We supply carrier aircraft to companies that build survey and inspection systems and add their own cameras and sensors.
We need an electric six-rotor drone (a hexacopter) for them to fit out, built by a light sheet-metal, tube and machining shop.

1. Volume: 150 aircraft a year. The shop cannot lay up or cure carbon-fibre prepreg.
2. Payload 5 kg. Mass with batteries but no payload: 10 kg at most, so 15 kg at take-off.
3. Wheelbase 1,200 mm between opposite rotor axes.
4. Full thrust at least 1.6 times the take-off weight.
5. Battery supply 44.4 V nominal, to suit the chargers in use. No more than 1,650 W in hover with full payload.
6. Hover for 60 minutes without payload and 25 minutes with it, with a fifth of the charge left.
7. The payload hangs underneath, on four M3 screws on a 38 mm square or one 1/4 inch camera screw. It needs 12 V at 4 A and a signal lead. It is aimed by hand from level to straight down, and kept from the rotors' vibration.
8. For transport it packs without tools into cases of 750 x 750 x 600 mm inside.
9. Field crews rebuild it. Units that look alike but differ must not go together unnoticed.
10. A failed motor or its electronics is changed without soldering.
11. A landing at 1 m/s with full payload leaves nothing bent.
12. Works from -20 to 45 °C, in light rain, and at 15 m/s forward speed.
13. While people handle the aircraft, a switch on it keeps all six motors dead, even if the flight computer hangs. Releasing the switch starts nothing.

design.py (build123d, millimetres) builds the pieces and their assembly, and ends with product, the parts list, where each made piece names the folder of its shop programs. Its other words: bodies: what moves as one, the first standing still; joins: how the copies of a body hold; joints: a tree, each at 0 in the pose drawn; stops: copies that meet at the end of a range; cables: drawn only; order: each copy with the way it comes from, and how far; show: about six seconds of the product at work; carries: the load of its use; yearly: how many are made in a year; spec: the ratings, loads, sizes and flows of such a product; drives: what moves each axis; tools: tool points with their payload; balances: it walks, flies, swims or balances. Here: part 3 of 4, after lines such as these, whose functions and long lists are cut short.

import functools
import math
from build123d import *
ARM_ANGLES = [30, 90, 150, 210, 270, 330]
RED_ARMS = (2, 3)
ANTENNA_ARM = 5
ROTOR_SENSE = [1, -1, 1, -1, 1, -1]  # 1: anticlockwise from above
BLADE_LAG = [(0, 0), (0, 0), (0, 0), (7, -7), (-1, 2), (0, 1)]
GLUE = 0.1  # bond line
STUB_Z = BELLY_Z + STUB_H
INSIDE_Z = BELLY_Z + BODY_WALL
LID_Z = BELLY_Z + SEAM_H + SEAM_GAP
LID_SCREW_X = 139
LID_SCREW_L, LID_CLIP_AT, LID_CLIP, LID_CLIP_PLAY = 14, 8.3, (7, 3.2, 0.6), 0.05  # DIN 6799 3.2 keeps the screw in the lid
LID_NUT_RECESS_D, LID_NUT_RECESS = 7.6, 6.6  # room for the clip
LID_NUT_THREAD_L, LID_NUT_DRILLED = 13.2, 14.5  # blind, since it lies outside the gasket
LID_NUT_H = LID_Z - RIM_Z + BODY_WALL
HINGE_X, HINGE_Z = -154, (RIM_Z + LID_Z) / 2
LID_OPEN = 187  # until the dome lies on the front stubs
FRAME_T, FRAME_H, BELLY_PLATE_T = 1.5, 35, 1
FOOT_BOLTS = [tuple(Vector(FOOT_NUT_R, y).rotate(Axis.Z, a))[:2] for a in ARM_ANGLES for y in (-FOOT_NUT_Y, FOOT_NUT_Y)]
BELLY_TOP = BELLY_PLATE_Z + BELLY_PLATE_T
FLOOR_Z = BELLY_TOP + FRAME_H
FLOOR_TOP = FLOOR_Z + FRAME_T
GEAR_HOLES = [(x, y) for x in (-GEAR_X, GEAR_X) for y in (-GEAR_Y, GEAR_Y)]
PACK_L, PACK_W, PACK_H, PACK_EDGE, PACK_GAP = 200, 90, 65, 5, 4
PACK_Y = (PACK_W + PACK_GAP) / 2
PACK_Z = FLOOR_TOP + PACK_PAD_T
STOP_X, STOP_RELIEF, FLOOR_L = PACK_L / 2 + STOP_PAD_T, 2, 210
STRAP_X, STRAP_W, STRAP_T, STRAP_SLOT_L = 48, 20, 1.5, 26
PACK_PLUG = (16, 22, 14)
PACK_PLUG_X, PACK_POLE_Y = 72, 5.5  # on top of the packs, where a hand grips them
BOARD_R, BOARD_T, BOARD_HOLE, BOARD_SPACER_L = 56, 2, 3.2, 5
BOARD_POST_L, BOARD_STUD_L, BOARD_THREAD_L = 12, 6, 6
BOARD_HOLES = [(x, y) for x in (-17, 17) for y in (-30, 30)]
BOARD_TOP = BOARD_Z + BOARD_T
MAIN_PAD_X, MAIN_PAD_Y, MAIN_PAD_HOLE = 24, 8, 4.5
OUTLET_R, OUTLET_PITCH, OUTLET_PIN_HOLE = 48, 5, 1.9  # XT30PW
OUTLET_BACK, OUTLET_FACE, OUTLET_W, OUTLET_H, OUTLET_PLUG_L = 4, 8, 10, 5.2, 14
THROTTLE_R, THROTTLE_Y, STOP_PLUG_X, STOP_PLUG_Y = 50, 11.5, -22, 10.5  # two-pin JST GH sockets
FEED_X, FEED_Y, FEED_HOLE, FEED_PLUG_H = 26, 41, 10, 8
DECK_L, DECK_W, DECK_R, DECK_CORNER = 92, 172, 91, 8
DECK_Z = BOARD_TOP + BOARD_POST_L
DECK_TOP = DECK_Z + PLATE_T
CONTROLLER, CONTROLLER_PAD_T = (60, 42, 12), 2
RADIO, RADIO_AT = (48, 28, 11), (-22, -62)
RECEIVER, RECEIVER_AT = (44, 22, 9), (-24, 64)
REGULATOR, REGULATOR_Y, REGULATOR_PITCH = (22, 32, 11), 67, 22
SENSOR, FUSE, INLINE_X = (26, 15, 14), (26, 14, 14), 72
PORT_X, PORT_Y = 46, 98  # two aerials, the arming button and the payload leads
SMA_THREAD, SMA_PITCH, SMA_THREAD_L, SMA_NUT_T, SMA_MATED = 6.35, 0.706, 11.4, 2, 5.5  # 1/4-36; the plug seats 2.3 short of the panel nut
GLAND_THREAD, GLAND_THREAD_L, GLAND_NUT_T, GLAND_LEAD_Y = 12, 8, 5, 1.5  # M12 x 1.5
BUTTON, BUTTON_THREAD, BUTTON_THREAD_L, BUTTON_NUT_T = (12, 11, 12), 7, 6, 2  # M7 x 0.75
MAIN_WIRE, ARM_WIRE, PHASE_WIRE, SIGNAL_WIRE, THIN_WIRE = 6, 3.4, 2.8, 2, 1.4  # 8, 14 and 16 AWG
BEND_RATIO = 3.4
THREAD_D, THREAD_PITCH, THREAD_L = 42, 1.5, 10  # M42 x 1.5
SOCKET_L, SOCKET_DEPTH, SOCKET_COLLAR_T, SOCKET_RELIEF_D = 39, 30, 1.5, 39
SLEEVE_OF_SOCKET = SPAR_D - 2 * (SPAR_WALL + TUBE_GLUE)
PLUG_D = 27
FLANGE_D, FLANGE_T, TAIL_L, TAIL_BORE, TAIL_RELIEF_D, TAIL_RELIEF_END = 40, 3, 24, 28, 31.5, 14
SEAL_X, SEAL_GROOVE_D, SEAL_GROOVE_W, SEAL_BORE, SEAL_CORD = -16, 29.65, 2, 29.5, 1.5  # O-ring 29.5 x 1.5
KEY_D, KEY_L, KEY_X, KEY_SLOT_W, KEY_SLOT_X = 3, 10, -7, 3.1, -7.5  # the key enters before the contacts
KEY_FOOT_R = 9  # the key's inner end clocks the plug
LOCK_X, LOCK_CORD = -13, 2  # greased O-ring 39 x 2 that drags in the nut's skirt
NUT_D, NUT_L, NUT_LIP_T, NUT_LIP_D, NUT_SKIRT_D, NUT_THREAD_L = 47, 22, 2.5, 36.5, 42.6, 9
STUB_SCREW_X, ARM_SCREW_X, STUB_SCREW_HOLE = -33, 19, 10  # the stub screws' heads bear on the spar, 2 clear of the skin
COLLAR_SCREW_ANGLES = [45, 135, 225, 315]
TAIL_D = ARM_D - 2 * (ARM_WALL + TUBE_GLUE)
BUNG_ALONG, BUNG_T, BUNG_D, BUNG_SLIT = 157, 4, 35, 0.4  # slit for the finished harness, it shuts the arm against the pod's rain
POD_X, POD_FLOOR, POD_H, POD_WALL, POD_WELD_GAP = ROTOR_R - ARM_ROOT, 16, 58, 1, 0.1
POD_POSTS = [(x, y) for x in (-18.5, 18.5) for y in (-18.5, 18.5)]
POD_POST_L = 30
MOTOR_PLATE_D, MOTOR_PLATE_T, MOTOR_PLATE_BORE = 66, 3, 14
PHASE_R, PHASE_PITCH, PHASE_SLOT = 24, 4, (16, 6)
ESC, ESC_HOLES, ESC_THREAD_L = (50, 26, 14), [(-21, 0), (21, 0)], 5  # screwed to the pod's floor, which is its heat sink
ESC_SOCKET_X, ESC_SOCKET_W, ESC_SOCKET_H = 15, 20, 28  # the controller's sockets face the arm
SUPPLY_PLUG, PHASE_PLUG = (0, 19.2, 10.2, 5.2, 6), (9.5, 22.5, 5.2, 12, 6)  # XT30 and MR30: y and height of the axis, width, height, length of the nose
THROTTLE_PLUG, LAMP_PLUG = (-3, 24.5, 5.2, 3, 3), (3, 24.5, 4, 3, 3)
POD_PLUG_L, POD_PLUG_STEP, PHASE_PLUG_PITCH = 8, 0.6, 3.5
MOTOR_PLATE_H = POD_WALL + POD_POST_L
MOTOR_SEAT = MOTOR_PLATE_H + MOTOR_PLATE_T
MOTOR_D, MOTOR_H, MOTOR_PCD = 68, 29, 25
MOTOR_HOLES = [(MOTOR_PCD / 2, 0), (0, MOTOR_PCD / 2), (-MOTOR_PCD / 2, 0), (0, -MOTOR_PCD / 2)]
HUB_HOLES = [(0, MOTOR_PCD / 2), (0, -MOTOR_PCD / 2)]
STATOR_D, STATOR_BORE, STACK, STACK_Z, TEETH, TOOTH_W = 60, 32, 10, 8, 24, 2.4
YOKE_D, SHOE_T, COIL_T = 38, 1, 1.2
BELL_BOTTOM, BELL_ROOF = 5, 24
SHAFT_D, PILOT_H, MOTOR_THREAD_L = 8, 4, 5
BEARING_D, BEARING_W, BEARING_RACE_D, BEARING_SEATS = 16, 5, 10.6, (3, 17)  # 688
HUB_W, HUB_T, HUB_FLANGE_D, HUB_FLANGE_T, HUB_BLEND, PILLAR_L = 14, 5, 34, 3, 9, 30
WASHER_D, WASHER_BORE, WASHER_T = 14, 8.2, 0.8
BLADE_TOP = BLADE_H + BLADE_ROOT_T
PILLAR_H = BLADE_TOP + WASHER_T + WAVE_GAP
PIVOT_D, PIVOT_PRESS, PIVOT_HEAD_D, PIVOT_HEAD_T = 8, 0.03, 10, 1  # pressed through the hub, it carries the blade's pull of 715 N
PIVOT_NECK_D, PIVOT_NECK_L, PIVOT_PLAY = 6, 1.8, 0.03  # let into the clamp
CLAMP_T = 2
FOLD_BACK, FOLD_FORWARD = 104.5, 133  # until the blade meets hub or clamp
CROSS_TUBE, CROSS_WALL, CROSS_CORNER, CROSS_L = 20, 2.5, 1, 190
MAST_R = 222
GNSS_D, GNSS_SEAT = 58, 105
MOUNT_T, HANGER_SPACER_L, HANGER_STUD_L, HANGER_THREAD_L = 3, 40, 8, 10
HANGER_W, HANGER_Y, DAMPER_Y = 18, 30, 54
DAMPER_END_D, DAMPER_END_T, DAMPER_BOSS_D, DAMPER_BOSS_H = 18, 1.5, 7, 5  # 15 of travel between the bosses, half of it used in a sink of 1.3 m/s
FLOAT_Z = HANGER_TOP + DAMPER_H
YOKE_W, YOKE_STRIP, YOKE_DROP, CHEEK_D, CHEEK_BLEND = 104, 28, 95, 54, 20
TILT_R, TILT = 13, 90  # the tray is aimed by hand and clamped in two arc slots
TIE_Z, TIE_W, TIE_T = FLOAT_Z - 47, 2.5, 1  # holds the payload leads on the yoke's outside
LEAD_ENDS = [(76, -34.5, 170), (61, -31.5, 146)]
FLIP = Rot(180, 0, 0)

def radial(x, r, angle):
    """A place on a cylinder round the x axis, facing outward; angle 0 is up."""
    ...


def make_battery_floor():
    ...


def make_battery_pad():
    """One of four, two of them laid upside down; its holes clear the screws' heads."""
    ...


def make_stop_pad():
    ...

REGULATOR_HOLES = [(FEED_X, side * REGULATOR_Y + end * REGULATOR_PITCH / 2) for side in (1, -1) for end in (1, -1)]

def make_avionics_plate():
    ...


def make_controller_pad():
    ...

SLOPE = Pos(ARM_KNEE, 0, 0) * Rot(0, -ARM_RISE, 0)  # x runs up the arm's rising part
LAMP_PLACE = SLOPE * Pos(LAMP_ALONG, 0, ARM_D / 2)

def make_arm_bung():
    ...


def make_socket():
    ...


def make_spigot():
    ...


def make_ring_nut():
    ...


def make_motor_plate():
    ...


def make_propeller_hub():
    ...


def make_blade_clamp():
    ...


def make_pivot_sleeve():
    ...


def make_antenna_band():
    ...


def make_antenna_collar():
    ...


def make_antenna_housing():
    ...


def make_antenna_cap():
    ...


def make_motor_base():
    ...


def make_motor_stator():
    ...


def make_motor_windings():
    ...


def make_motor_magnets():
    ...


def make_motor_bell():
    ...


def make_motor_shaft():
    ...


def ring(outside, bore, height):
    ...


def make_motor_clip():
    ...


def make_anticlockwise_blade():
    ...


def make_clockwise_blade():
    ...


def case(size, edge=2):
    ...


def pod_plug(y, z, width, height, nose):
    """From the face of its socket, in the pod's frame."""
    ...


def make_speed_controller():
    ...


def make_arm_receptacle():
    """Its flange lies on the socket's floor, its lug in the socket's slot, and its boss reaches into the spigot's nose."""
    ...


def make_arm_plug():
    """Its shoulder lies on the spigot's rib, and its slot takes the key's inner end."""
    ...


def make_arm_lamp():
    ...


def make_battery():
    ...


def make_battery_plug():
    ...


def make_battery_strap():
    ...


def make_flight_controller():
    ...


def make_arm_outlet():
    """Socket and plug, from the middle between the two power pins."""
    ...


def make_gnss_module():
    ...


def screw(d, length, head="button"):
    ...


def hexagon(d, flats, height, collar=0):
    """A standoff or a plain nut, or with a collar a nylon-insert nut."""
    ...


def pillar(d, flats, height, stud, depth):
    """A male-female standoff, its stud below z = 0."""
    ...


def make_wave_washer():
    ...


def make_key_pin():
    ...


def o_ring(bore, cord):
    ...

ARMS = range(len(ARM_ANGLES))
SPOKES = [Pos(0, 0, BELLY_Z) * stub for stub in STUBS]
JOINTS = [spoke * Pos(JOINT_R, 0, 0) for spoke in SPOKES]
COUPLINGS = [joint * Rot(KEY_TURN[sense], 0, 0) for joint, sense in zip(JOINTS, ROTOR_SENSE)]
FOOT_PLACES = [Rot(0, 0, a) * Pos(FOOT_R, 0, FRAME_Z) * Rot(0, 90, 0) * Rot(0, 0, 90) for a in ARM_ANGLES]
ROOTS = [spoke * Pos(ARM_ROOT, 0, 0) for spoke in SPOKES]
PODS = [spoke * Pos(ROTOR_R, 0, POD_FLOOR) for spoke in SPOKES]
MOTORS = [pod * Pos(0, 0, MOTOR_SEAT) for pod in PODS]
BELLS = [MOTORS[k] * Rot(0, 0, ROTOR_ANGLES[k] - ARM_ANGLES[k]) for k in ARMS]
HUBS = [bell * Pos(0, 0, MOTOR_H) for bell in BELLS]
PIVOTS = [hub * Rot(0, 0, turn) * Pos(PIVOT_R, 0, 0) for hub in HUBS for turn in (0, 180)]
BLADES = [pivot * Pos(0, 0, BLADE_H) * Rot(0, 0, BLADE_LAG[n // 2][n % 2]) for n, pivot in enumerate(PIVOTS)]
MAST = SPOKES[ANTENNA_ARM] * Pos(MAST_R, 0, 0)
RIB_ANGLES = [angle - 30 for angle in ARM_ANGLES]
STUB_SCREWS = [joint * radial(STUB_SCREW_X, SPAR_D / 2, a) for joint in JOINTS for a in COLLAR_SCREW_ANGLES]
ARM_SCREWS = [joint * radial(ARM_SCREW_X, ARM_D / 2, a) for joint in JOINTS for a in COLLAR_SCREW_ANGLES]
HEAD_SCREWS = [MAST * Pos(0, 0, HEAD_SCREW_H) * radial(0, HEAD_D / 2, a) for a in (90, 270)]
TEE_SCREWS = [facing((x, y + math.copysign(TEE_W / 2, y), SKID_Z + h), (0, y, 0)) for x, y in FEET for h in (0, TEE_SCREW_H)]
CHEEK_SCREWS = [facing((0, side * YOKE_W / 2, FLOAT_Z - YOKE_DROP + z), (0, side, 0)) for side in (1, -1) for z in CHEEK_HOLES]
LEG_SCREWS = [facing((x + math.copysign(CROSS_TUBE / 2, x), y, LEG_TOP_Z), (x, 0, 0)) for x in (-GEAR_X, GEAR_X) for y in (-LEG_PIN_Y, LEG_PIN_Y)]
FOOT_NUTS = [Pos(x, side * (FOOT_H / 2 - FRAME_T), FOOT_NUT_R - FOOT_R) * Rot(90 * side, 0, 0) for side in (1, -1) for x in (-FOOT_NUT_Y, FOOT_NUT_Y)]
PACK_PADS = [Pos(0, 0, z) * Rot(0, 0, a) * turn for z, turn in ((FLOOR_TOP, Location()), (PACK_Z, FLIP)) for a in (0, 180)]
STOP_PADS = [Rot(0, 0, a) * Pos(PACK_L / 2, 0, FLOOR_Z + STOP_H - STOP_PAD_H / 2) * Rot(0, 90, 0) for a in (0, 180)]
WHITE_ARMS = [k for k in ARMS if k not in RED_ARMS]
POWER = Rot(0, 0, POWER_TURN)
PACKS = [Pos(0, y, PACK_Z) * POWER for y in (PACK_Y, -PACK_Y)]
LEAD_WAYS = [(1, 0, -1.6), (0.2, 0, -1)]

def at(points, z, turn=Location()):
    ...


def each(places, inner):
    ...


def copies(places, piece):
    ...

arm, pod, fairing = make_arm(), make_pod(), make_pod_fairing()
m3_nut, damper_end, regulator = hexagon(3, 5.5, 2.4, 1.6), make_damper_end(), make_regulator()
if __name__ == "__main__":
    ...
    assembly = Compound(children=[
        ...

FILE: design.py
        *copies([Rot(0, 0, a) * Pos(OUTLET_R, 0, BOARD_TOP) for a in ARM_ANGLES], make_arm_outlet()),  # Arm outlet
        *copies(at(BOARD_HOLES, BOARD_TOP), pillar(3, 5.5, BOARD_POST_L, BOARD_STUD_L, BOARD_THREAD_L)),  # Board post
        Pos(0, 0, DECK_Z) * make_avionics_plate(),  # Avionics plate-1
        *copies(at(BOARD_HOLES, DECK_TOP) + at(REGULATOR_HOLES, DECK_Z, FLIP), screw(3, 6)),  # Avionics screw
        Pos(0, 0, DECK_TOP) * make_controller_pad(),  # Controller pad-1
        Pos(0, 0, DECK_TOP + CONTROLLER_PAD_T) * make_flight_controller(),  # Flight controller-1
        Pos(*RADIO_AT, DECK_TOP) * case(RADIO),  # Data radio-1
        Pos(*RECEIVER_AT, DECK_TOP) * case(RECEIVER),  # Receiver-1
        Pos(FEED_X, REGULATOR_Y, DECK_TOP) * regulator,  # Avionics regulator-1
        Pos(FEED_X, -REGULATOR_Y, DECK_TOP) * regulator,  # Payload regulator-1
        POWER * Pos(INLINE_X, MAIN_PAD_Y, BELLY_TOP) * case(FUSE),  # Main fuse-1
        POWER * Pos(INLINE_X, -MAIN_PAD_Y, BELLY_TOP) * case(SENSOR),  # Current sensor-1
        *copies(at(GEAR_HOLES, BELLY_TOP), hexagon(4, 7, FRAME_H)),  # Floor post
        Pos(0, 0, FLOOR_Z) * make_battery_floor(),  # Battery floor-1
        *copies(at(GEAR_HOLES + FOOT_BOLTS, FLOOR_TOP), screw(4, 8)),  # Floor screw
        *copies(PACK_PADS, make_battery_pad()),  # Battery pad
        *copies(STOP_PADS, make_stop_pad()),  # Stop pad
        *copies(PACKS, make_battery()),  # Battery
        *copies(each(PACKS, [Pos(PACK_PLUG_X, 0, PACK_H)]), make_battery_plug()),  # Battery plug
        *copies(at([(x, y) for y in (PACK_Y, -PACK_Y) for x in (STRAP_X, -STRAP_X)], FLOOR_Z), make_battery_strap()),  # Battery strap
        MAST * make_antenna_band(),  # Antenna band-1
        MAST * make_antenna_collar(),  # Antenna collar-1
        MAST * make_antenna_housing(),  # Antenna housing-1
        MAST * Pos(0, 0, GNSS_SEAT) * make_gnss_module(),  # Satellite receiver-1
        MAST * make_antenna_cap(),  # Antenna cap-1
        *copies(HEAD_SCREWS, screw(2.2, 9.5)),  # Antenna screw
        *copies(COUPLINGS, make_socket()),  # Socket
        *copies(each(COUPLINGS, [Pos(-SOCKET_DEPTH, 0, 0)]), make_arm_receptacle()),  # Arm receptacle
        *copies(STUB_SCREWS, screw(3, 5)),  # Stub screw
        *copies(each(JOINTS, [Pos(LOCK_X, 0, 0) * Rot(0, 90, 0)]), o_ring(SOCKET_RELIEF_D, LOCK_CORD)),  # Nut O-ring
        *copies(JOINTS, make_ring_nut()),  # Ring nut
        *copies(COUPLINGS, make_spigot()),  # Spigot
        *copies(each(COUPLINGS, [Pos(KEY_X, 0, KEY_FOOT_R)]), make_key_pin()),  # Key pin
        *copies(each(JOINTS, [Pos(SEAL_X, 0, 0) * Rot(0, 90, 0)]), o_ring(SEAL_BORE, SEAL_CORD)),  # O-ring
        *copies(COUPLINGS, make_arm_plug()),  # Arm plug
        *copies([ROOTS[k] for k in WHITE_ARMS], arm),  # White arm
        *copies([ROOTS[k] for k in RED_ARMS], arm),  # Red arm
        *copies([PODS[k] for k in WHITE_ARMS], pod),  # White pod
        *copies([PODS[k] for k in RED_ARMS], pod),  # Red pod
        *copies([PODS[k] for k in WHITE_ARMS], fairing),  # White fairing
        *copies([PODS[k] for k in RED_ARMS], fairing),  # Red fairing
        *copies(ARM_SCREWS, screw(3, 5)),  # Arm screw
        *copies(each(ROOTS, [LAMP_PLACE]), make_arm_lamp()),  # Arm lamp

        *copies(each(ROOTS, [SLOPE * Pos(BUNG_ALONG, 0, 0) * Rot(0, 90, 0)]), make_arm_bung()),  # Arm bung
        *copies(each(PODS, at(POD_POSTS + ESC_HOLES, 0, FLIP)), screw(3, 5)),  # Pod screw
        *copies(each(PODS, [Pos(0, 0, POD_WALL)]), make_speed_controller()),  # Speed controller
        *copies(PODS, pod_plug(*SUPPLY_PLUG)),  # Supply plug
        *copies(PODS, pod_plug(*THROTTLE_PLUG)),  # Throttle plug
        *copies(PODS, pod_plug(*LAMP_PLUG)),  # Lamp plug
        *copies(PODS, pod_plug(*PHASE_PLUG)),  # Phase plug
        *copies(each(PODS, at(POD_POSTS, POD_WALL)), hexagon(3, 5.5, POD_POST_L)),  # Pod post
        *copies(each(PODS, [Pos(0, 0, MOTOR_PLATE_H)]), make_motor_plate()),  # Motor plate
        *copies(each(MOTORS, at(POD_POSTS, 0)), screw(3, 8)),  # Plate screw
        *copies(each(MOTORS, at(MOTOR_HOLES, -MOTOR_PLATE_T, FLIP)), screw(3, 8)),  # Motor screw
        *copies(MOTORS, make_motor_base()),  # Motor base
        *copies(MOTORS, make_motor_stator()),  # Motor stator
        *copies(MOTORS, make_motor_windings()),  # Motor windings
        *copies(each(MOTORS, [Pos(0, 0, z) for z in BEARING_SEATS]), ring(BEARING_D, BEARING_RACE_D + 0.1, BEARING_W)),  # Bearing outer ring
        *copies(each(BELLS, [Pos(0, 0, z) for z in BEARING_SEATS]), ring(BEARING_RACE_D, SHAFT_D, BEARING_W)),  # Bearing inner ring
        *copies(BELLS, make_motor_shaft()),  # Motor shaft
        *copies(BELLS, make_motor_clip()),  # Motor clip
        *copies(BELLS, make_motor_magnets()),  # Motor magnets
        *copies(BELLS, make_motor_bell()),  # Motor bell
        *copies(HUBS, make_propeller_hub()),  # Propeller hub
        *copies(each(HUBS, at(HUB_HOLES, HUB_FLANGE_T)), screw(3, 8)),  # Hub screw
        *copies(PIVOTS, make_pivot_sleeve()),  # Pivot sleeve
        *copies(each(PIVOTS, [Pos(0, 0, HUB_T), Pos(0, 0, BLADE_TOP)]), ring(WASHER_D, WASHER_BORE, WASHER_T)),  # Blade washer
        *copies(each(PIVOTS, [Pos(0, 0, BLADE_TOP + WASHER_T)]), make_wave_washer()),  # Wave washer
        *copies([place for n, place in enumerate(BLADES) if ROTOR_SENSE[n // 2] > 0], make_anticlockwise_blade()),  # Anticlockwise blade
        *copies([place for n, place in enumerate(BLADES) if ROTOR_SENSE[n // 2] < 0], make_clockwise_blade()),  # Clockwise blade
        *copies(each(HUBS, [Pos(0, 0, PILLAR_H)]), make_blade_clamp()),  # Blade clamp
        *copies(each(PIVOTS, [Pos(0, 0, PILLAR_H + CLAMP_T)]), screw(4, 10)),  # Pivot screw
    ])


# ---------------------------------------------------------------- the product

def named(piece, count, group=0):
    """The names of the group-th run of count copies."""
    return [f"{piece}-{group * count + n + 1}" for n in range(count)]


def point(place, local=(0, 0, 0)):
    return [round(v, 3) for v in (place * Pos(local)).position]


def way(place, local):
    return [round(v, 6) for v in (place * Pos(local)).position - place.position]


def made(folder, material, finish, **more):
    return {"folder": folder, "material": material, "finish": finish, **more}


def bought(name, material, finish, grams, **more):
    return {"bought": name, "material": material, "finish": finish, "grams": grams, **more}


def thread(d, start, end, male=False, pitch=None):
    return {"male": male, "d": d, "pitch": pitch or {3: 0.5, 4: 0.7}[d], "from": list(start), "to": list(end)}


def tapped(d, points, z0, z1):
    return [thread(d, (x, y, z0), (x, y, z1)) for x, y in points]


def standoff(d, length, grams):
    return bought(f"hexagon standoff M{d} x {length}, female-female, aluminium", "aluminium 6061", "aluminium", grams, threads=tapped(d, [(0, 0)], 0, length))


def male_standoff(d, length, stud, depth, grams):
    return bought(f"male-female hexagon standoff M{d} x {length} + {stud}, aluminium", "aluminium 7075", "aluminium", grams,
                  threads=[thread(d, (0, 0, 0), (0, 0, -stud), True), *tapped(d, [(0, 0)], length, length - depth)])


def radial_threads(x, outside, bore):
    return [thread(3, point(radial(x, outside / 2, a)), point(radial(x, bore / 2, a))) for a in COLLAR_SCREW_ANGLES]


CARBON, BLACK, RED = ("phenolic laminate", "#232427 plastic"), "black anodised", "#c0182a paint"
ALLOY, HARD_ALLOY, SHEET, STAINLESS = "aluminium 6061-T6", "aluminium 7075-T6", "aluminium 5052-H32", "stainless steel 304"
MOTOR = "brushless outrunner motor 6010, 130 KV, 44.4 V, 25 A, shaft 8"
HINGE = "flush hinge 40 x 20, stainless"
DAMPER = "hollow silicone damper 24 x 25, aluminium ends tapped M4, 25 N/mm, 100 N steady, 250 N in shock"
FILLER = "epoxy resin with microballoons, as fairing filler"
SMA_PLUG = [thread(SMA_THREAD, (0, 0, 0), (0, 0, -SMA_MATED), pitch=SMA_PITCH)]
DARK, BRIGHT = {"finish": "blackened steel"}, {"finish": "stainless steel"}

# Machine screws without a lock nut are set with thread locker (the lid's has a nylon patch), those through the rim with sealant too
PIECES = {
    "Body": made("body", "PA6", "white paint", inside="#2c2d30 plastic"),
    "Stiffener": made("stiffener", *CARBON),
    "Belly plate": made("belly_plate", SHEET, "aluminium"),
    "Belly pad": made("belly_pad", "foam", "light grey foam"),
    "Gear sleeve": made("gear_sleeve", ALLOY, "aluminium"),
    "Spar tube": made("spar_tube", ALLOY, "aluminium"),
    "Stub liner": made("stub_liner", "foam", "white foam"),
    "Spar gusset": made("spar_gusset", ALLOY, "aluminium"),
    "Spar foot": made("spar_foot", SHEET, "aluminium"),
    "Foot nut": {"bought": "CLINCH M4"},
    "Foot screw": {"bought": "ISO7380 M4x8", **BRIGHT},
    "Frame link": made("frame_link", SHEET, "aluminium"),
    "Lid": made("lid", "PC", "white paint"),
    "Lid ring": made("lid_ring", ALLOY, "aluminium"),
    "Screw well": made("screw_well", "PA12", "white plastic"),
    "Lid gasket": made("lid_gasket", "foam", "light grey foam"),
    "Lid nut": made("lid_nut", HARD_ALLOY, "aluminium", threads=tapped(4, [(0, 0)], LID_NUT_H - LID_NUT_RECESS, LID_NUT_H - LID_NUT_THREAD_L)),
    "Lid screw": bought("captive socket cap screw M4 x 14, grooved for a clip, with nylon patch", STAINLESS, "stainless steel", 2.2,
                        threads=[thread(4, (0, 0, -LID_CLIP_AT), (0, 0, -LID_SCREW_L), True)]),
    "Lid clip": {"bought": "DIN6799 3.2"},
    "Hinge frame": bought(HINGE, "stainless steel 304", "blackened steel", 6),
    "Hinge tongue": bought(HINGE, "stainless steel 304", "blackened steel", 4),
    "Hinge screw": {"bought": "ISO7380 M3x8", **BRIGHT},
    "Hinge nut": {"bought": "ISO10511 M3"},
    "Tongue screw": {"bought": "ISO7380 M3x10", **BRIGHT},
    "Tongue nut": {"bought": "ISO10511 M3"},
    "Cross tube": made("cross_tube", ALLOY, BLACK, threads=tapped(4, [(0, -HANGER_Y), (0, HANGER_Y)], -CROSS_TUBE / 2, CROSS_WALL - CROSS_TUBE / 2)),
    "Right leg": made("right_leg", HARD_ALLOY, BLACK),
    "Left leg": made("left_leg", HARD_ALLOY, BLACK),
    "Skid tee": made("skid_tee", ALLOY, "aluminium"),
    "Skid": made("skid", HARD_ALLOY, BLACK),
    "Skid sleeve": made("skid_sleeve", "foam", "#c62838 foam"),
    "Tee screw": {"bought": "ISO7380 M3x25", **BRIGHT},
    "Tee nut": {"bought": "ISO10511 M3"},
    "Leg screw": {"bought": "ISO7380 M3x25", **BRIGHT},
    "Leg nut": {"bought": "ISO10511 M3"},
    "Leg bolt": {"bought": "ISO4762 M4x35", **BRIGHT},
    "Hanger spacer": male_standoff(4, HANGER_SPACER_L, HANGER_STUD_L, HANGER_THREAD_L, 4.6),
    "Hanger bolt": {"bought": "ISO4762 M4x10", **BRIGHT},
    "Hanger plate": made("hanger_plate", HARD_ALLOY, BLACK),
    "Snubber": made("snubber", "rubber EPDM", "black rubber"),
    "Damper end": bought(DAMPER, "aluminium 6061", "aluminium", 1.2, threads=tapped(4, [(0, 0)], 0, DAMPER_BOSS_H)),
    "Damper rubber": bought(DAMPER, "silicone", "black rubber", 7, flexible=True),
    "Damper screw": {"bought": "ISO7380 M4x8", **BRIGHT},
    "Floating plate": made("floating_plate", HARD_ALLOY, BLACK),
    "Yoke cheek": made("yoke_cheek", SHEET, BLACK),
    "Yoke screw": {"bought": "ISO7380 M3x12", **BRIGHT},
    "Yoke nut": {"bought": "ISO10511 M3"},
    "Camera tray": made("camera_tray", SHEET, BLACK),
    "Cheek washer": {"bought": "ISO7089 M4", **BRIGHT},
    "Cheek screw": {"bought": "ISO7380 M4x16", **BRIGHT},
    "Cheek nut": {"bought": "ISO10511 M4"},
    "Cable tie": bought("cable tie 2.5 x 100, nylon, 80 N", "PA6", "black plastic", 0.25, flexible=True),
    "Cable gland": bought("cable gland M12 x 1.5, split insert for two leads of 2", "PA6", "black plastic", 3.5,
                          threads=[thread(GLAND_THREAD, (0, 0, 0), (0, 0, GLAND_THREAD_L), True, 1.5)]),
    "Gland nut": bought("gland lock nut M12 x 1.5", "PA6", "black plastic", 0.8, threads=[thread(GLAND_THREAD, (0, 0, 0), (0, 0, GLAND_NUT_T), pitch=1.5)]),
    "Payload power plug": bought("XT30 cable socket, 15 A, sleeved", "PA6", "black plastic", 2),
    "Payload signal plug": bought("keyed cable plug, 4 pins, 2.5 pitch", "PA6", "black plastic", 1),
    "Aerial socket": bought("SMA bulkhead socket on coaxial cable", "brass", "gold", 3, threads=[thread(SMA_THREAD, (0, 0, 0), (0, 0, -SMA_THREAD_L), True, SMA_PITCH)]),
    "Aerial nut": bought("SMA panel nut 1/4-36", "brass", "gold", 0.4, threads=[thread(SMA_THREAD, (0, 0, 0), (0, 0, SMA_NUT_T), pitch=SMA_PITCH)]),
    "Data aerial": bought("whip aerial 433 MHz, SMA plug", "rubber over steel", "black plastic", 26, threads=SMA_PLUG),
    "Control aerial": bought("whip aerial 2.4 GHz, SMA plug", "rubber over steel", "black plastic", 9, threads=SMA_PLUG),
    "Arming button": bought("latching panel push button 7 mm, two gold break contacts, 30 V 0.1 A, pressed in it stops the motors", "brass and plastic", "red plastic", 5,
                            threads=[thread(BUTTON_THREAD, (0, 0, 0), (0, 0, -BUTTON_THREAD_L), True, 0.75)]),
    "Button nut": bought("panel nut M7 x 0.75", "brass", "nickel", 0.7, threads=[thread(BUTTON_THREAD, (0, 0, 0), (0, 0, BUTTON_NUT_T), pitch=0.75)]),
    "Board spacer": {"bought": "STANDOFF M3x5"},
    "Distribution board": made("distribution_board", "FR4", "green"),
    "Arm outlet": bought("XT30PW-F board socket with its keyed plug, 15 A, 30 A peak", "PA6 and brass", "yellow plastic", 3.5),
    "Board post": male_standoff(3, BOARD_POST_L, BOARD_STUD_L, BOARD_THREAD_L, 0.9),
    "Avionics plate": made("avionics_plate", *CARBON),
    "Avionics screw": {"bought": "ISO7380 M3x6", **BRIGHT},
    "Controller pad": made("controller_pad", "foam", "dark grey foam"),
    "Flight controller": bought("flight controller 5 V 3 W, with gyroscopes, accelerometers, barometer, 8 outputs and 2 switch inputs", "aluminium and FR4", "grey anodised", 45),
    "Data radio": bought("data radio 433 MHz, 5 V 1 W", "aluminium and FR4", "aluminium", 22),
    "Receiver": bought("radio control receiver 2.4 GHz, 5 V, S.Bus", "ABS and FR4", "black plastic", 12),
    "Avionics regulator": bought("step-down regulator 100 V to 5 V 5 A, keyed output socket, 4 pins, 2.5 pitch", "aluminium and FR4", "blue anodised", 16,
                                 threads=tapped(3, [(0, REGULATOR_PITCH / 2), (0, -REGULATOR_PITCH / 2)], 0, 5)),
    "Payload regulator": bought("step-down regulator 100 V to 12 V 4 A, keyed output socket, 2 pins, 3.96 pitch", "aluminium and FR4", "blue anodised", 16,
                                threads=tapped(3, [(0, REGULATOR_PITCH / 2), (0, -REGULATOR_PITCH / 2)], 0, 5)),
    "Main fuse": bought("inline fuse 125 A 58 V, sleeved, for 8 AWG", "copper and PA6", "red plastic", 14),
    "Current sensor": bought("isolated inline Hall current sensor 100 V 150 A", "copper and ABS", "black plastic", 20),
    "Floor post": standoff(4, FRAME_H, 3),
    "Battery floor": made("battery_floor", SHEET, "aluminium"),
    "Floor screw": {"bought": "ISO7380 M4x8", **BRIGHT},
    "Battery pad": made("battery_pad", "foam", "dark grey foam"),
    "Stop pad": made("stop_pad", "foam", "dark grey foam"),
    "Battery": bought("lithium battery pack 6S 22.2 V 25 Ah, 125 A, for two in series, with protection board and thermistor", "lithium pouch cells", "#34373c plastic", 2350),
    "Battery plug": bought("anti-spark battery plug, angled, 150 A", "PA6 and brass", "yellow plastic", 18),
    "Battery strap": bought("hook-and-loop strap 20 x 400, with buckle", "fabric", "black fabric", 6, flexible=True),
    "Antenna band": made("antenna_band", ALLOY, "aluminium"),
    "Antenna collar": made("antenna_collar", ALLOY, "aluminium"),
    "Antenna housing": made("antenna_housing", "PA12", "white paint"),
    "Satellite receiver": bought("GNSS receiver with patch aerial and compass, 5 V", "FR4 and ceramic", "#1f5c3a plastic", 22),
    "Antenna cap": made("antenna_cap", "PA12", "white paint"),
    "Antenna screw": {"bought": "TAPPING 2.2x9.5", **DARK},
    "Socket": made("socket", ALLOY, BLACK, threads=[thread(THREAD_D, (0, 0, 0), (-THREAD_L, 0, 0), True, THREAD_PITCH), *radial_threads(STUB_SCREW_X, SLEEVE_OF_SOCKET, PLUG_D)]),
    "Arm receptacle": bought("keyed round connector insert 27, 2 x 40 A and 3 signal sockets, floating", "PA6 and brass", "black plastic", 10),
    "Stub screw": {"bought": "ISO7380 M3x5", **DARK},
    "Nut O-ring": {"bought": "ORING 39x2"},
    "Ring nut": made("ring_nut", ALLOY, BLACK, threads=[thread(THREAD_D, (0, 0, 0), (-NUT_THREAD_L, 0, 0), pitch=THREAD_PITCH)]),
    "Spigot": made("spigot", ALLOY, BLACK, threads=radial_threads(ARM_SCREW_X, TAIL_D, TAIL_BORE)),
    "Key pin": {"bought": "ISO2338 3x10"},
    "O-ring": {"bought": "ORING 29.5x1.5"},
    "Arm plug": bought("keyed round connector insert 27, 2 x 40 A and 3 signal pins, potted", "PA6 and brass", "black plastic", 10),
    "White arm": made("arm", ALLOY, "white paint"),
    "Red arm": made("arm", ALLOY, RED),
    "White pod": made("pod", SHEET, "white paint"),
    "Red pod": made("pod", SHEET, RED),
    "White fairing": bought(FILLER, "resin", "white paint", 0.6),
    "Red fairing": bought(FILLER, "resin", RED, 0.6),
    "Arm screw": {"bought": "ISO7380 M3x5", **DARK},
    "Arm lamp": bought("status lamp 5 V, LED 5 in a panel bezel", "PC", "#303236 plastic", 0.6),
    "Arm bung": made("arm_bung", "foam", "dark grey foam"),
    "Pod screw": {"bought": "ISO7380 M3x5", **BRIGHT},
    "Speed controller": bought("sealed sensorless three-phase speed controller 60 V 40 A, surge-proof to 100 V, freewheeling, with 5 V lamp output and keyed sockets",
                               "FR4 and aluminium", "#1f5c3a plastic", 41, threads=tapped(3, ESC_HOLES, 0, ESC_THREAD_L)),
    "Supply plug": bought("XT30U-F cable plug, 15 A, 30 A peak", "PA6 and brass", "yellow plastic", 1),
    "Throttle plug": bought("keyed cable plug, 3 pins, 1.25 pitch", "PA6", "white plastic", 0.1),
    "Lamp plug": bought("keyed cable plug, 2 pins, 1.25 pitch", "PA6", "white plastic", 0.1),
    "Phase plug": bought("MR30-M cable plug, 3 poles, 15 A, 30 A peak", "PA6 and brass", "yellow plastic", 1.3),
    "Pod post": standoff(3, POD_POST_L, 1.7),
    "Motor plate": made("motor_plate", *CARBON),
    "Plate screw": {"bought": "ISO7380 M3x8", **BRIGHT},
    "Motor screw": {"bought": "ISO7380 M3x8", **BRIGHT},
    "Motor base": bought(MOTOR, "aluminium 7075", BLACK, 26, threads=tapped(3, MOTOR_HOLES, 0, MOTOR_THREAD_L + 1)),
    "Motor stator": bought(MOTOR, "silicon steel", "steel", 66),
    "Motor windings": bought(MOTOR, "copper", "copper", 44),
    "Bearing outer ring": bought(MOTOR, "bearing steel", "steel", 2.5),
    "Bearing inner ring": bought(MOTOR, "bearing steel", "steel", 1.5),
    "Motor shaft": bought(MOTOR, "stainless steel 420", "stainless steel", 11),
    "Motor clip": bought(MOTOR, "spring steel", "blackened steel", 0.3),
    "Motor magnets": bought(MOTOR, "neodymium", "nickel", 26),
    "Motor bell": bought(MOTOR, "aluminium and steel", BLACK, 49, threads=tapped(3, HUB_HOLES, MOTOR_H, BELL_ROOF - 1)),
    "Propeller hub": made("propeller_hub", HARD_ALLOY, BLACK),
    "Hub screw": {"bought": "ISO7380 M3x8", **BRIGHT},
    "Pivot sleeve": made("pivot_sleeve", HARD_ALLOY, "aluminium", threads=tapped(4, [(0, 0)], PILLAR_H + PIVOT_NECK_L, -PIVOT_HEAD_T)),
    "Blade washer": bought("nylon shim washer 8.2 x 14 x 0.8", "PA6", "black plastic", 0.09),
    "Wave washer": bought("wave spring washer 8 x 14 x 0.15, for 8 mm shaft, 25 N", "spring steel", "bright steel", 0.119, flexible=True),
    "Anticlockwise blade": bought("folding propeller blade 21 x 7 inch, anticlockwise", "carbon-filled PA6", "#2b2d33 plastic", 20),
    "Clockwise blade": bought("folding propeller blade 21 x 7 inch, clockwise", "carbon-filled PA6", "#2b2d33 plastic", 20),
    "Blade clamp": made("blade_clamp", ALLOY, BLACK),
    "Pivot screw": {"bought": "ISO7380 M4x10", **DARK},
}

UP, DOWN, AHEAD, ASTERN = [0, 0, 1], [0, 0, -1], [-1, 0, 0], [1, 0, 0]
NUT_TURNS, ARM_PULL, LID_SCREW_TURNS = 6.5, 32, 8
POD_PLUGS = ["Supply plug", "Throttle plug", "Lamp plug", "Phase plug"]
MOTOR_FIXED = [("Motor base", 1), ("Motor stator", 1), ("Motor windings", 1), ("Bearing outer ring", 2)]
MOTOR_TURNING = [("Bearing inner ring", 2), ("Motor shaft", 1), ("Motor clip", 1), ("Motor magnets", 1), ("Motor bell", 1)]


def of_arm(k, *kinds):
    return [name for kind in kinds for name in named(*((kind, 1) if isinstance(kind, str) else kind), k)]


def painted(k, kind):
    return f"Red {kind}-{RED_ARMS.index(k) + 1}" if k in RED_ARMS else f"White {kind}-{WHITE_ARMS.index(k) + 1}"


def blade_name(n):
    return f"{'Anticlockwise' if ROTOR_SENSE[n // 2] > 0 else 'Clockwise'} blade-{n // 4 * 2 + n % 2 + 1}"


def put(names, direction, travel):
    return {"put": [names] if isinstance(names, str) else names, "from": list(direction), "travel": travel}


def driven_home(names, places, travel, turn=1):
    return [put(name, way(place, (0, 0, turn)), travel) for name, place in zip(names, places)]


BODIES = {"frame": ["Body-1"], "lid": ["Lid-1", "Lid ring-1", "Screw well-1", "Hinge tongue-1", *named("Tongue screw", 2), *named("Tongue nut", 2)],
          "lid screw": ["Lid screw-1", "Lid clip-1"], "tray": ["Camera tray-1", *named("Cheek washer", 4), *named("Cheek screw", 4), *named("Cheek nut", 4)]}
# glue is epoxy between metals, an elastic sealant on primer wherever it meets the PA6 skin or the PC dome, contact glue under the snubbers,
# and adhesive tape under foam, radios, fuse and sensor; weld is TIG
JOINS = [
    *([name, "Body-1", "glue"] for name in [*named("Stiffener", 6), *named("Belly pad", 2), "Lid gasket-1", "Lid nut-1", "Antenna band-1"]),
    *([name, "Belly plate-1", "glue"] for name in named("Belly pad", 2)),
    *([f"Snubber-{n + 1}", f"Hanger plate-{n // 2 + 1}", "glue"] for n in range(4)),
    *([name, "Belly plate-1", "press"] for name in named("Board spacer", 4)),
    ["Lid ring-1", "Lid-1", "glue"], ["Screw well-1", "Lid ring-1", "glue"],
    *([f"Skid sleeve-{n + 1}", f"Skid-{n // 2 + 1}", "press"] for n in range(4)),  # held by the foam's stretch
    ["Lid clip-1", "Lid screw-1", "clamp"], ["Cable tie-1", "Yoke cheek-1", "tie"],
    *([name, "Distribution board-1", "solder"] for name in named("Arm outlet", 6)),
    *([name, "Avionics plate-1", "glue"] for name in ("Controller pad-1", "Data radio-1", "Receiver-1")),
    ["Flight controller-1", "Controller pad-1", "glue"], ["Main fuse-1", "Belly plate-1", "glue"], ["Current sensor-1", "Belly plate-1", "glue"],
    *([name, "Battery floor-1", "glue"] for name in named("Battery pad", 4) + named("Stop pad", 2)),
    *([f"Battery plug-{n}", f"Battery-{n}", "press"] for n in (1, 2)),  # held by its sprung contacts and pulled by hand
    *([f"Battery strap-{n + 1}", held, "tie"] for n in range(4) for held in (f"Battery-{n // 2 + 1}", "Battery floor-1")),  # hook and loop through a buckle
    ["Antenna collar-1", "Antenna band-1", "glue"], ["Antenna housing-1", "Antenna collar-1", "glue"], ["Satellite receiver-1", "Antenna housing-1", "glue"]]
JOINT_LIST = [
    # off its thread, the screw stays captive in the lid ring, between its head and its clip
    {"name": "lid screw", "type": "screw", "on": "frame", "moves": "lid screw", "at": [LID_SCREW_X, 0, LID_Z], "axis": UP, "pitch": 0.7, "range": [0, 360 * LID_SCREW_TURNS],
     "comes_out": True},
    {"name": "lid", "type": "hinge", "on": "frame", "moves": "lid", "at": [HINGE_X, 0, HINGE_Z], "axis": [0, -1, 0], "range": [0, LID_OPEN],
     "after": {"lid screw": 360 * LID_SCREW_TURNS}, "holds_by": "hand"},
    {"name": "tilt", "type": "hinge", "on": "frame", "moves": "tray", "at": [0, 0, FLOAT_Z - YOKE_DROP], "axis": [0, -1, 0], "range": [-TILT, TILT],
     "holds_by": ["Cheek washer-2", "Yoke cheek-2"]}]
STOPS = [{"joint": "lid", "at": LID_OPEN, "between": ["Lid-1", "Body-1"]}, *({"joint": "tilt", "at": end, "between": ["Cheek screw-2", "Yoke cheek-2"]} for end in (-TILT, TILT))]
DRIVES, SPAR_STEPS, ARM_STEPS, PROPELLER_STEPS, THROWN_STRAIGHT = [], [], [], [], {}

for k in ARMS:
    n, shell, bowl, filler = k + 1, *(painted(k, kind) for kind in ("arm", "pod", "fairing"))
    out, inward, uphill = way(SPOKES[k], (1, 0, 0)), way(SPOKES[k], (-1, 0, 0)), way(ROOTS[k] * SLOPE, (1, 0, 0))
    BODIES[f"arm {n}"] = [shell, bowl, filler, *of_arm(k, "Spigot", "Key pin", "O-ring", "Arm plug", ("Arm screw", 4), "Arm lamp", "Arm bung", ("Pod screw", 6),
                                                       "Speed controller", *POD_PLUGS, ("Pod post", 4), "Motor plate", ("Plate screw", 4), ("Motor screw", 4), *MOTOR_FIXED)]
    BODIES[f"ring nut {n}"] = of_arm(k, "Ring nut")
    BODIES[f"rotor {n}"] = of_arm(k, *MOTOR_TURNING, "Propeller hub", ("Hub screw", 2), ("Pivot sleeve", 2), ("Blade washer", 4), ("Wave washer", 2), "Blade clamp", ("Pivot screw", 2))
    JOINS += [*([gusset, f"Spar {part}-{n}", "weld"] for gusset in named("Spar gusset", 2, k) for part in ("tube", "foot")),
              *([nut, f"Spar foot-{n}", "press"] for nut in named("Foot nut", 4, k)),
              *([plug, f"Speed controller-{n}", "press"] for plug in of_arm(k, *POD_PLUGS)),  # held by their sprung contacts and pulled by hand
              [f"Stub liner-{n}", f"Spar tube-{n}", "glue"], [f"Socket-{n}", f"Spar tube-{n}", "glue"], [f"Arm receptacle-{n}", f"Socket-{n}", "glue"],
              [bowl, shell, "weld"], [filler, shell, "glue"], [f"Arm lamp-{n}", shell, "glue"], [f"Arm bung-{n}", shell, "press"],
              [f"Spigot-{n}", shell, "glue"], [f"Key pin-{n}", f"Spigot-{n}", "press"], [f"Arm plug-{n}", f"Spigot-{n}", "glue"],
              *([sleeve, f"Propeller hub-{n}", "press"] for sleeve in named("Pivot sleeve", 2, k))]
    JOINT_LIST += [
        {"name": f"arm {n}", "type": "slide", "on": "frame", "moves": f"arm {n}", "at": point(JOINTS[k]), "axis": out, "range": [0, ARM_PULL], "comes_out": True,
         "after": {f"ring nut {n}": 360 * NUT_TURNS}, "holds_by": [f"Ring nut-{n}", f"Spigot-{n}"]},
        # off its thread, the nut stays captive on the arm behind the spigot's flange
        {"name": f"ring nut {n}", "type": "screw", "on": "frame", "moves": f"ring nut {n}", "at": point(JOINTS[k]), "axis": out, "pitch": THREAD_PITCH,
         "range": [0, 360 * NUT_TURNS], "comes_out": True, "holds_by": [f"Nut O-ring-{n}", f"Ring nut-{n}"]},
        {"name": f"rotor {n}", "type": "hinge", "on": f"arm {n}", "moves": f"rotor {n}", "at": point(MOTORS[k]), "axis": [0, 0, ROTOR_SENSE[k]]}]
    # 0.073 N m per ampere: 11 A steady, 19 A peak; 130 KV on 44.4 V gives about 5,000 rpm under load
    DRIVES.append({"joint": f"rotor {n}", "by": [f"Motor stator-{n}", f"Motor magnets-{n}"], "rated": 0.8, "peak": 1.4, "speed": 30000, "brake": False})
    for b in (2 * k, 2 * k + 1):
        name, lag = f"blade {n}{'ab'[b % 2]}", BLADE_LAG[k][b % 2] * ROTOR_SENSE[k]
        BODIES[name] = [blade_name(b)]
        if lag:
            THROWN_STRAIGHT[name] = -lag
        JOINT_LIST.append({"name": name, "type": "hinge", "on": f"rotor {n}", "moves": name, "at": point(BLADES[b]), "axis": [0, 0, ROTOR_SENSE[k]],
                           "range": [-FOLD_BACK - lag, FOLD_FORWARD - lag], "holds_by": [f"Blade washer-{2 * b + 2}", blade_name(b)]})
        STOPS += [{"joint": name, "at": -FOLD_BACK - lag, "between": [blade_name(b), f"Propeller hub-{n}"]},
                  {"joint": name, "at": FOLD_FORWARD - lag, "between": [blade_name(b), f"Blade clamp-{n}"]}]
    SPAR_STEPS += [
        {"group": f"spar {n}", "steps": [
            {"put": [f"Spar foot-{n}"]}, *driven_home(named("Foot nut", 4, k), each([FOOT_PLACES[k]], FOOT_NUTS), 5), put(named("Spar gusset", 2, k), out, 20),
            put(f"Spar tube-{n}", UP, 25), put(f"Stub liner-{n}", out, 30)]},
        {"put": [f"@spar {n}"], "path": [way(SPOKES[k], (-60, 0, 0)), [0, 0, BOARD_SPACER_L - FRAME_T], way(SPOKES[k], (-124, 0, 0)), [0, 0, 100]]}]
    ARM_STEPS += [
        {"group": f"shell {n}", "steps": [{"put": [shell]}, put(bowl, uphill, 20), {"put": [filler], "in_place": "poured"}]},
        {"group": f"drive {n}", "steps": [
            {"put": [f"Motor plate-{n}"]}, put(named("Pod post", 4, k), DOWN, 10), put(named("Plate screw", 4, k), UP, 12),
            put(of_arm(k, *MOTOR_FIXED, *MOTOR_TURNING), UP, 20), put(named("Motor screw", 4, k), DOWN, 40)]},
        {"group": f"arm {n}", "steps": [
            {"put": [f"Spigot-{n}"]}, put(f"Key pin-{n}", way(COUPLINGS[k], (0, 0, 1)), 12), put(f"O-ring-{n}", inward, 22), put(f"Arm plug-{n}", inward, 30),
            put(f"Ring nut-{n}", out, 48), put(f"@shell {n}", out, 30), *driven_home(named("Arm screw", 4, k), ARM_SCREWS[4 * k:], 10),
            put(f"Arm lamp-{n}", way(ROOTS[k] * LAMP_PLACE, (0, 0, 1)), 12), {"put": [f"Arm bung-{n}"], "path": [[35 * v for v in uphill], [0, 0, 45]]},
            put(f"Speed controller-{n}", UP, 65), *({"put": [plug], "path": [way(PODS[k], (-8, 0, 0)), [0, 0, 50]]} for plug in of_arm(k, *POD_PLUGS)),
            put(f"@drive {n}", UP, 65), put(named("Pod screw", 6, k), DOWN, 12)]},
        put(f"@arm {n}", out, 45)]
    washers = named("Blade washer", 4, k)
    PROPELLER_STEPS += [{"group": f"hub {n}", "steps": [{"put": [f"Propeller hub-{n}"]}, put(named("Pivot sleeve", 2, k), DOWN, 18)]},
                        put(f"@hub {n}", UP, 10), put(named("Hub screw", 2, k), UP, 20), put(washers[::2], UP, 12),
                        put([blade_name(2 * k), blade_name(2 * k + 1)], UP, 20), put(washers[1::2], UP, 10), put(named("Wave washer", 2, k), UP, 10),
                        put(f"Blade clamp-{n}", UP, 10), put(named("Pivot screw", 2, k), UP, 18)]

ORDER = [
    {"put": ["Body-1"]},
    *({"put": [f"Stiffener-{n + 1}"], "path": [way(Rot(0, 0, a), (-50, 0, 0)), [0, 0, 110]]} for n, a in enumerate(RIB_ANGLES)),
    {"group": "belly", "steps": [{"put": ["Belly plate-1"]}, put(named("Board spacer", 4), DOWN, 8), put(named("Belly pad", 2), DOWN, 8)]}, put("@belly", UP, 110),
    *SPAR_STEPS, *({"put": [f"Frame link-{n + 1}"], "path": [way(Rot(0, 0, a), (-22, 0, 0)), [0, 0, 110]]} for n, a in enumerate(RIB_ANGLES)),
    put(named("Foot screw", 12), DOWN, 12),
    {"put": ["Lid nut-1"], "path": [[0, 0, -8], [-30, 0, 0], [0, 0, 40]]},
    put("Antenna band-1", way(MAST, (1, 0, 0)), 110), put("Antenna collar-1", UP, 20),
    *(put(f"{piece}-{k + 1}", way(SPOKES[k], (1, 0, 0)), 50) for k in ARMS for piece in ("Socket", "Arm receptacle", "Nut O-ring")),
    *driven_home(named("Stub screw", 24), STUB_SCREWS, 10),
    put("Cable gland-1", DOWN, 12), put("Gland nut-1", UP, 120), put("Arming button-1", UP, 120), put("Button nut-1", DOWN, 15),
    put(named("Aerial socket", 2), UP, 120), put(named("Aerial nut", 2), DOWN, 10),
    {"group": "board", "steps": [{"put": ["Distribution board-1"]}, put(named("Arm outlet", 6), UP, 10)]},
    put("@board", UP, 110), put(named("Board post", 4), UP, 100), put(["Main fuse-1", "Current sensor-1"], UP, 110),
    {"group": "avionics", "steps": [
        {"put": ["Avionics plate-1"]}, put(["Controller pad-1", "Data radio-1", "Receiver-1", "Avionics regulator-1", "Payload regulator-1"], UP, 15),
        put(named("Avionics screw", 4, 1), DOWN, 10), put("Flight controller-1", UP, 15)]},
    put("@avionics", UP, 90), put(named("Avionics screw", 4), UP, 90),
    put("Antenna housing-1", UP, 20), put("Satellite receiver-1", UP, 15), put("Antenna cap-1", UP, 15), *driven_home(named("Antenna screw", 2), HEAD_SCREWS, 10),
    {"group": "floor", "steps": [{"put": ["Battery floor-1"]}, put(named("Floor post", 4), DOWN, 10), put(named("Floor screw", 4), UP, 10), put(named("Stop pad", 2), UP, 25)]},
    put("@floor", UP, 105), put(named("Floor screw", 16)[4:], UP, 70), put(named("Battery pad", 4), UP, 70),
    {"group": "gear", "steps": [
        {"put": named("Cross tube", 2)},
        put(["Right leg-1", "Left leg-1"], [0, 1, 0], 60), put(["Right leg-2", "Left leg-2"], [0, -1, 0], 60),
        *driven_home(named("Leg screw", 4), LEG_SCREWS, 30), *driven_home(named("Leg nut", 4), LEG_SCREWS, 10, -1),
        put(named("Hanger spacer", 4), DOWN, 12), put(named("Skid tee", 4), DOWN, 25),
        put(named("Skid", 2), ASTERN, 450), *driven_home(named("Tee screw", 8), TEE_SCREWS, 30), *driven_home(named("Tee nut", 8), TEE_SCREWS, 10, -1),
        put(["Skid sleeve-1", "Skid sleeve-3"], ASTERN, 215), put(["Skid sleeve-2", "Skid sleeve-4"], AHEAD, 215)]},
    put(named("Gear sleeve", 4), DOWN, 10), put("@gear", DOWN, 30), put(named("Leg bolt", 4), DOWN, 40),
    {"group": "mount", "steps": [
        {"put": ["Floating plate-1"]}, put(named("Yoke cheek", 2), DOWN, 10), put(named("Yoke screw", 6), UP, 15), put(named("Yoke nut", 6), DOWN, 10),
        *(put([f"Damper end-{n}", f"Damper rubber-{n}", f"Damper end-{n + 4}"], DOWN, 10) for n in (1, 2, 3, 4)), put(named("Damper screw", 4, 1), UP, 10),
        put(named("Hanger plate", 2), DOWN, 20), put(named("Damper screw", 4), DOWN, 10),
        put(named("Snubber", 2), AHEAD, 25), put(named("Snubber", 2, 1), ASTERN, 25)]},
    put("@mount", DOWN, 50), put(named("Hanger bolt", 4), DOWN, 15),
    put("Camera tray-1", DOWN, 60), *driven_home(named("Cheek washer", 4), CHEEK_SCREWS, 5), *driven_home(named("Cheek screw", 4), CHEEK_SCREWS, 20),
    *driven_home(named("Cheek nut", 4), CHEEK_SCREWS, 10, -1),
    put(["Payload power plug-1", "Payload signal plug-1"], DOWN, 20), {"put": ["Cable tie-1"], "in_place": "tied"}, put(["Data aerial-1", "Control aerial-1"], DOWN, 12),
    *ARM_STEPS,
    # lid, ring and well are bonded on the bench, and the hinge is screwed on with the lid standing open
    {"group": "hinge", "steps": [{"put": ["Hinge frame-1", "Hinge tongue-1"]}, put(named("Tongue screw", 2), DOWN, 12)]},
    put("Lid gasket-1", UP, 10), put("@hinge", UP, 10), put(named("Hinge screw", 2), UP, 12),
    {"put": named("Hinge nut", 2), "path": [[0, 0, -8], [30, 0, 0], [0, 0, 30]]},
    put(named("Battery", 2), UP, 70), {"put": named("Battery strap", 4), "in_place": "tied"},  # drawn through the floor's slots and buckled
    put(named("Battery plug", 2), UP, 20),
    {"group": "lid ring", "steps": [{"put": ["Lid ring-1"]}, put("Screw well-1", UP, 15), put("Lid screw-1", UP, 25), put("Lid clip-1", AHEAD, 8)]},
    put("@lid ring", UP, 20), put(named("Tongue nut", 2), UP, 10), put("Lid-1", UP, 30),
    *PROPELLER_STEPS]


def cable(d, colour, corners, body="frame", place=Location()):
    """A lead along straight runs, with bends of BEND_RATIO diameters at the corners."""
    spots = [Vector(c) for c in corners]
    ways = [(b - a).normalized() for a, b in zip(spots, spots[1:])]
    through = [(spots[0], ways[0])]
    for corner, before, after in zip(spots[1:], ways, ways[1:]):
        reach = BEND_RATIO * d * math.tan(math.radians(before.get_angle(after)) / 2)
        through += [(corner - before * reach, before), (corner + after * reach, after)]
    through.append((spots[-1], ways[-1]))
    through = [now for now, following in zip(through, through[1:]) if (following[0] - now[0]).length > 0.5] + through[-1:]
    return {"d": d, "finish": f"{colour} rubber", "through": [[body, point(place, tuple(p)), way(place, tuple(w))] for p, w in through]}


# Rail 44.4 V: two 6S packs in series, about 38 A in loaded hover, 110 A peak; 8 AWG from the packs' plugs, which isolate it, to the distribution board,
#   plus through the 125 A fuse and minus through the current sensor. Both are sleeved to the series link as far as the middle, and go down as a pair,
#   so that their fields cancel. The board clamps surges from 57 V to 82 V; all on the rail bears 100 V.
#   Motors 1 to 6: one 40 A speed controller each, 19 A peak, behind its own 30 A fuse on the board; a 14 AWG pair from the outlet and a throttle lead from its
#   socket pass the spar and the arm's connector, and plug into the controller; so do the motor's three 16 AWG phase leads, which coil round its posts
#   and are long enough to be plugged with the motor beside the pod.
#   The controllers sense the rotor from its windings and let it freewheel, so nothing flows back into the packs; each feeds its arm's lamp.
# Rail 5 V, 5 A: avionics regulator, fused on the board, to the flight controller, and from its ports to the satellite receiver, both radios and the current sensor.
# Rail 12 V, 4 A: payload regulator, fused on the board, to the plug beside the camera tray; the camera's signal lead hangs with it.
# Stop: the latching button has two break contacts, each in a loop with its own lead and plug. With both loops open a latch on the board drops and grounds all
#   six throttle lines, whatever the flight controller does; it is also down when the packs are plugged in. Releasing the button starts nothing: only a fresh
#   arming pulse sets the latch, which the pilot gives by radio, throttle shut, from outside the rotors' circle. The flight controller reads both loops, and arms
#   only after it has seen both open and then both shut: one broken or shorted lead bars the next take-off, and stops no rotor in flight.
POLE_X, POLE_Z, DROP_X, MAIN_Z = PACK_PLUG_X + PACK_PLUG[0] / 2, PACK_Z + PACK_H + PACK_PLUG[2] / 2, STOP_X + FRAME_T + 5, BOARD_TOP + MAIN_WIRE / 2
OUTLET_END, OUTLET_H_AXIS = OUTLET_R + OUTLET_FACE + OUTLET_PLUG_L, BOARD_TOP + OUTLET_H / 2 - STUB_Z

PORT_Z, DECK_RUN, UNDER_DECK = DECK_TOP + CONTROLLER_PAD_T + 4, DECK_TOP + 6, DECK_Z - 2
SIDE_X, SIDE_Y, BESIDE_DECK = CONTROLLER[0] / 2, CONTROLLER[1] / 2, DECK_L / 2 + 5
POD_PLUG_BACK, COIL_R = ESC_SOCKET_X - POD_PLUG_L, 28.5
RISE_START, RISE_END, TWIST_START, TWIST_PITCH = OUTLET_END + 8, 160, 200, 80
SLACK_START, SLACK_PITCH, SLACK_R, BUNG_END = 40, 80, 12, BUNG_ALONG + BUNG_T


def main_lead(side, end):
    pole, pair, pad, low = side * (PACK_Y + PACK_POLE_Y), side * MAIN_WIRE / 2, side * MAIN_PAD_Y, BELLY_TOP + FUSE[2] / 2
    return [(POLE_X, pole, POLE_Z), (DROP_X, pole, POLE_Z), (DROP_X, pair, POLE_Z), (DROP_X, pair, FLOOR_Z + 15), (DROP_X, pad, FLOOR_Z - 4), (DROP_X, pad, low),
            (end, pad, low)]


def stop_lead(side):
    x, y = point(POWER, (STOP_PLUG_X, -side * STOP_PLUG_Y, 0))[:2]
    pin, lane = PORT_X - side * THIN_WIRE, BESIDE_DECK - side * THIN_WIRE
    return [(pin, PORT_Y, INSIDE_Z + BUTTON[2]), (pin, PORT_Y, DECK_RUN), (lane, REGULATOR_Y, DECK_RUN), (lane, FEED_Y, DECK_RUN), (lane, 20, UNDER_DECK),
            (lane, y, UNDER_DECK), (x, y, UNDER_DECK), (x, y, BOARD_TOP + 4)]


def phase_lead(n):
    """From its plug round the posts and up through the motor plate; n is -1, 0 or 1."""
    y, z, x = PHASE_PLUG[0], PHASE_PLUG[1] + n * PHASE_PLUG_PITCH, n * PHASE_PITCH
    return [(POD_PLUG_BACK, y, z), (-5, y, z), (-5, COIL_R, z), (COIL_R, COIL_R, z), (COIL_R, -PHASE_R, z), (x, -PHASE_R, z), (x, -PHASE_R, MOTOR_SEAT + STACK_Z - 3 * COIL_T)]


def into_plug(plug, shift=0):
    return [(POD_PLUG_BACK - run, plug[0] + shift, plug[1]) for run in (8, 0)]


def twisted(start, pitch, y, z, first, last):
    """A lead that winds round the x axis by quarter turns, from the angle first to last."""
    return [point(Rot(angle, 0, 0), (start + pitch * (angle - first) / 360, y, z)) for angle in range(first, last + 1, 90)]


def payload_lead(n, shift):
    end, tied = Vector(LEAD_ENDS[n]), -YOKE_W / 2 - SIGNAL_WIRE / 2 - GLUE
    return [(PORT_X, shift - PORT_Y, DECK_RUN - shift), (PORT_X, shift - PORT_Y, FLOAT_Z - 9), (shift, tied, TIE_Z + 12), (shift, tied, TIE_Z - 12),
            (PORT_X - 4 * shift, tied - 8 + 4 * shift, FLOAT_Z - YOKE_DROP + 3 * shift), end - Vector(LEAD_WAYS[n]).normalized() * 18, end]


CABLES = [
    *(cable(MAIN_WIRE, colour, corners, place=POWER) for side, colour, unit in ((1, "red", FUSE), (-1, "black", SENSOR))
      for corners in (main_lead(side, INLINE_X + unit[0] / 2), [(x, side * MAIN_PAD_Y, MAIN_Z) for x in (INLINE_X - unit[0] / 2, MAIN_PAD_X)])),
    cable(MAIN_WIRE, "blue", [(x, side * (PACK_Y - PACK_POLE_Y), POLE_Z) for x, side in ((POLE_X, 1), (DROP_X - MAIN_WIRE, 1), (DROP_X - MAIN_WIRE, -1), (POLE_X, -1))],
          place=POWER),
    *(cable(SIGNAL_WIRE, "red", [(FEED_X, side * FEED_Y, BOARD_TOP + FEED_PLUG_H), (FEED_X, side * FEED_Y, DECK_RUN + 2), (FEED_X, side * (REGULATOR_Y - REGULATOR[1] / 2), DECK_RUN + 2)])
      for side in (1, -1)),
    cable(SIGNAL_WIRE, "red", [(FEED_X - REGULATOR[0] / 2, REGULATOR_Y, PORT_Z), (5, REGULATOR_Y, PORT_Z), (5, SIDE_Y, PORT_Z)]),
    cable(SIGNAL_WIRE, "grey", [(-8, RECEIVER_AT[1] - RECEIVER[1] / 2, PORT_Z), (-8, SIDE_Y, PORT_Z)]),
    cable(SIGNAL_WIRE, "grey", [(-8, RADIO_AT[1] + RADIO[1] / 2, PORT_Z), (-8, -SIDE_Y, PORT_Z)]),
    *(cable(SIGNAL_WIRE, "black", [(-PORT_X + 4, y, DECK_RUN), (-PORT_X, side * PORT_Y, DECK_RUN), (-PORT_X, side * PORT_Y, INSIDE_Z + 7)])
      for side, y in ((1, RECEIVER_AT[1] + RECEIVER[1] / 2), (-1, RADIO_AT[1] - RADIO[1] / 2))),
    cable(SIGNAL_WIRE, "white", [(-SIDE_X, 0, PORT_Z), (-BOARD_R - 14, 0, PORT_Z), (-BOARD_R - 14, 0, BOARD_TOP + 2.5), (-BOARD_R, 0, BOARD_TOP + 2.5)], place=POWER),
    cable(THIN_WIRE, "grey", [(INLINE_X, -MAIN_PAD_Y, BELLY_TOP + SENSOR[2]), (INLINE_X, -MAIN_PAD_Y, PORT_Z), (SIDE_X, -MAIN_PAD_Y, PORT_Z)], place=POWER),
    *(cable(THIN_WIRE, "grey", stop_lead(side)) for side in (1, -1)),
    cable(SIGNAL_WIRE, "grey", [point(MAST, (0, 0, GNSS_SEAT - 2.5)),
                                *(point(SPOKES[ANTENNA_ARM], p) for p in ((MAST_R, 0, 24), (152, 0, 24), (140, -42, 24), (140, -42, PORT_Z - STUB_Z))),
                                (BOARD_R, -DECK_W / 2, DECK_RUN), (BOARD_R, 6 - SIDE_Y, PORT_Z), (SIDE_X, 6 - SIDE_Y, PORT_Z)]),
    cable(SIGNAL_WIRE, "black", [(FEED_X + REGULATOR[0] / 2, -REGULATOR_Y, DECK_RUN), (PORT_X, -REGULATOR_Y, DECK_RUN), *payload_lead(0, -GLAND_LEAD_Y)]),
    cable(SIGNAL_WIRE, "black", [(10, -SIDE_Y, DECK_RUN), (10, -31, DECK_RUN), (BESIDE_DECK, -31, DECK_RUN), (BESIDE_DECK, 6 - DECK_W / 2, DECK_RUN),
                                 *payload_lead(1, GLAND_LEAD_Y)])]
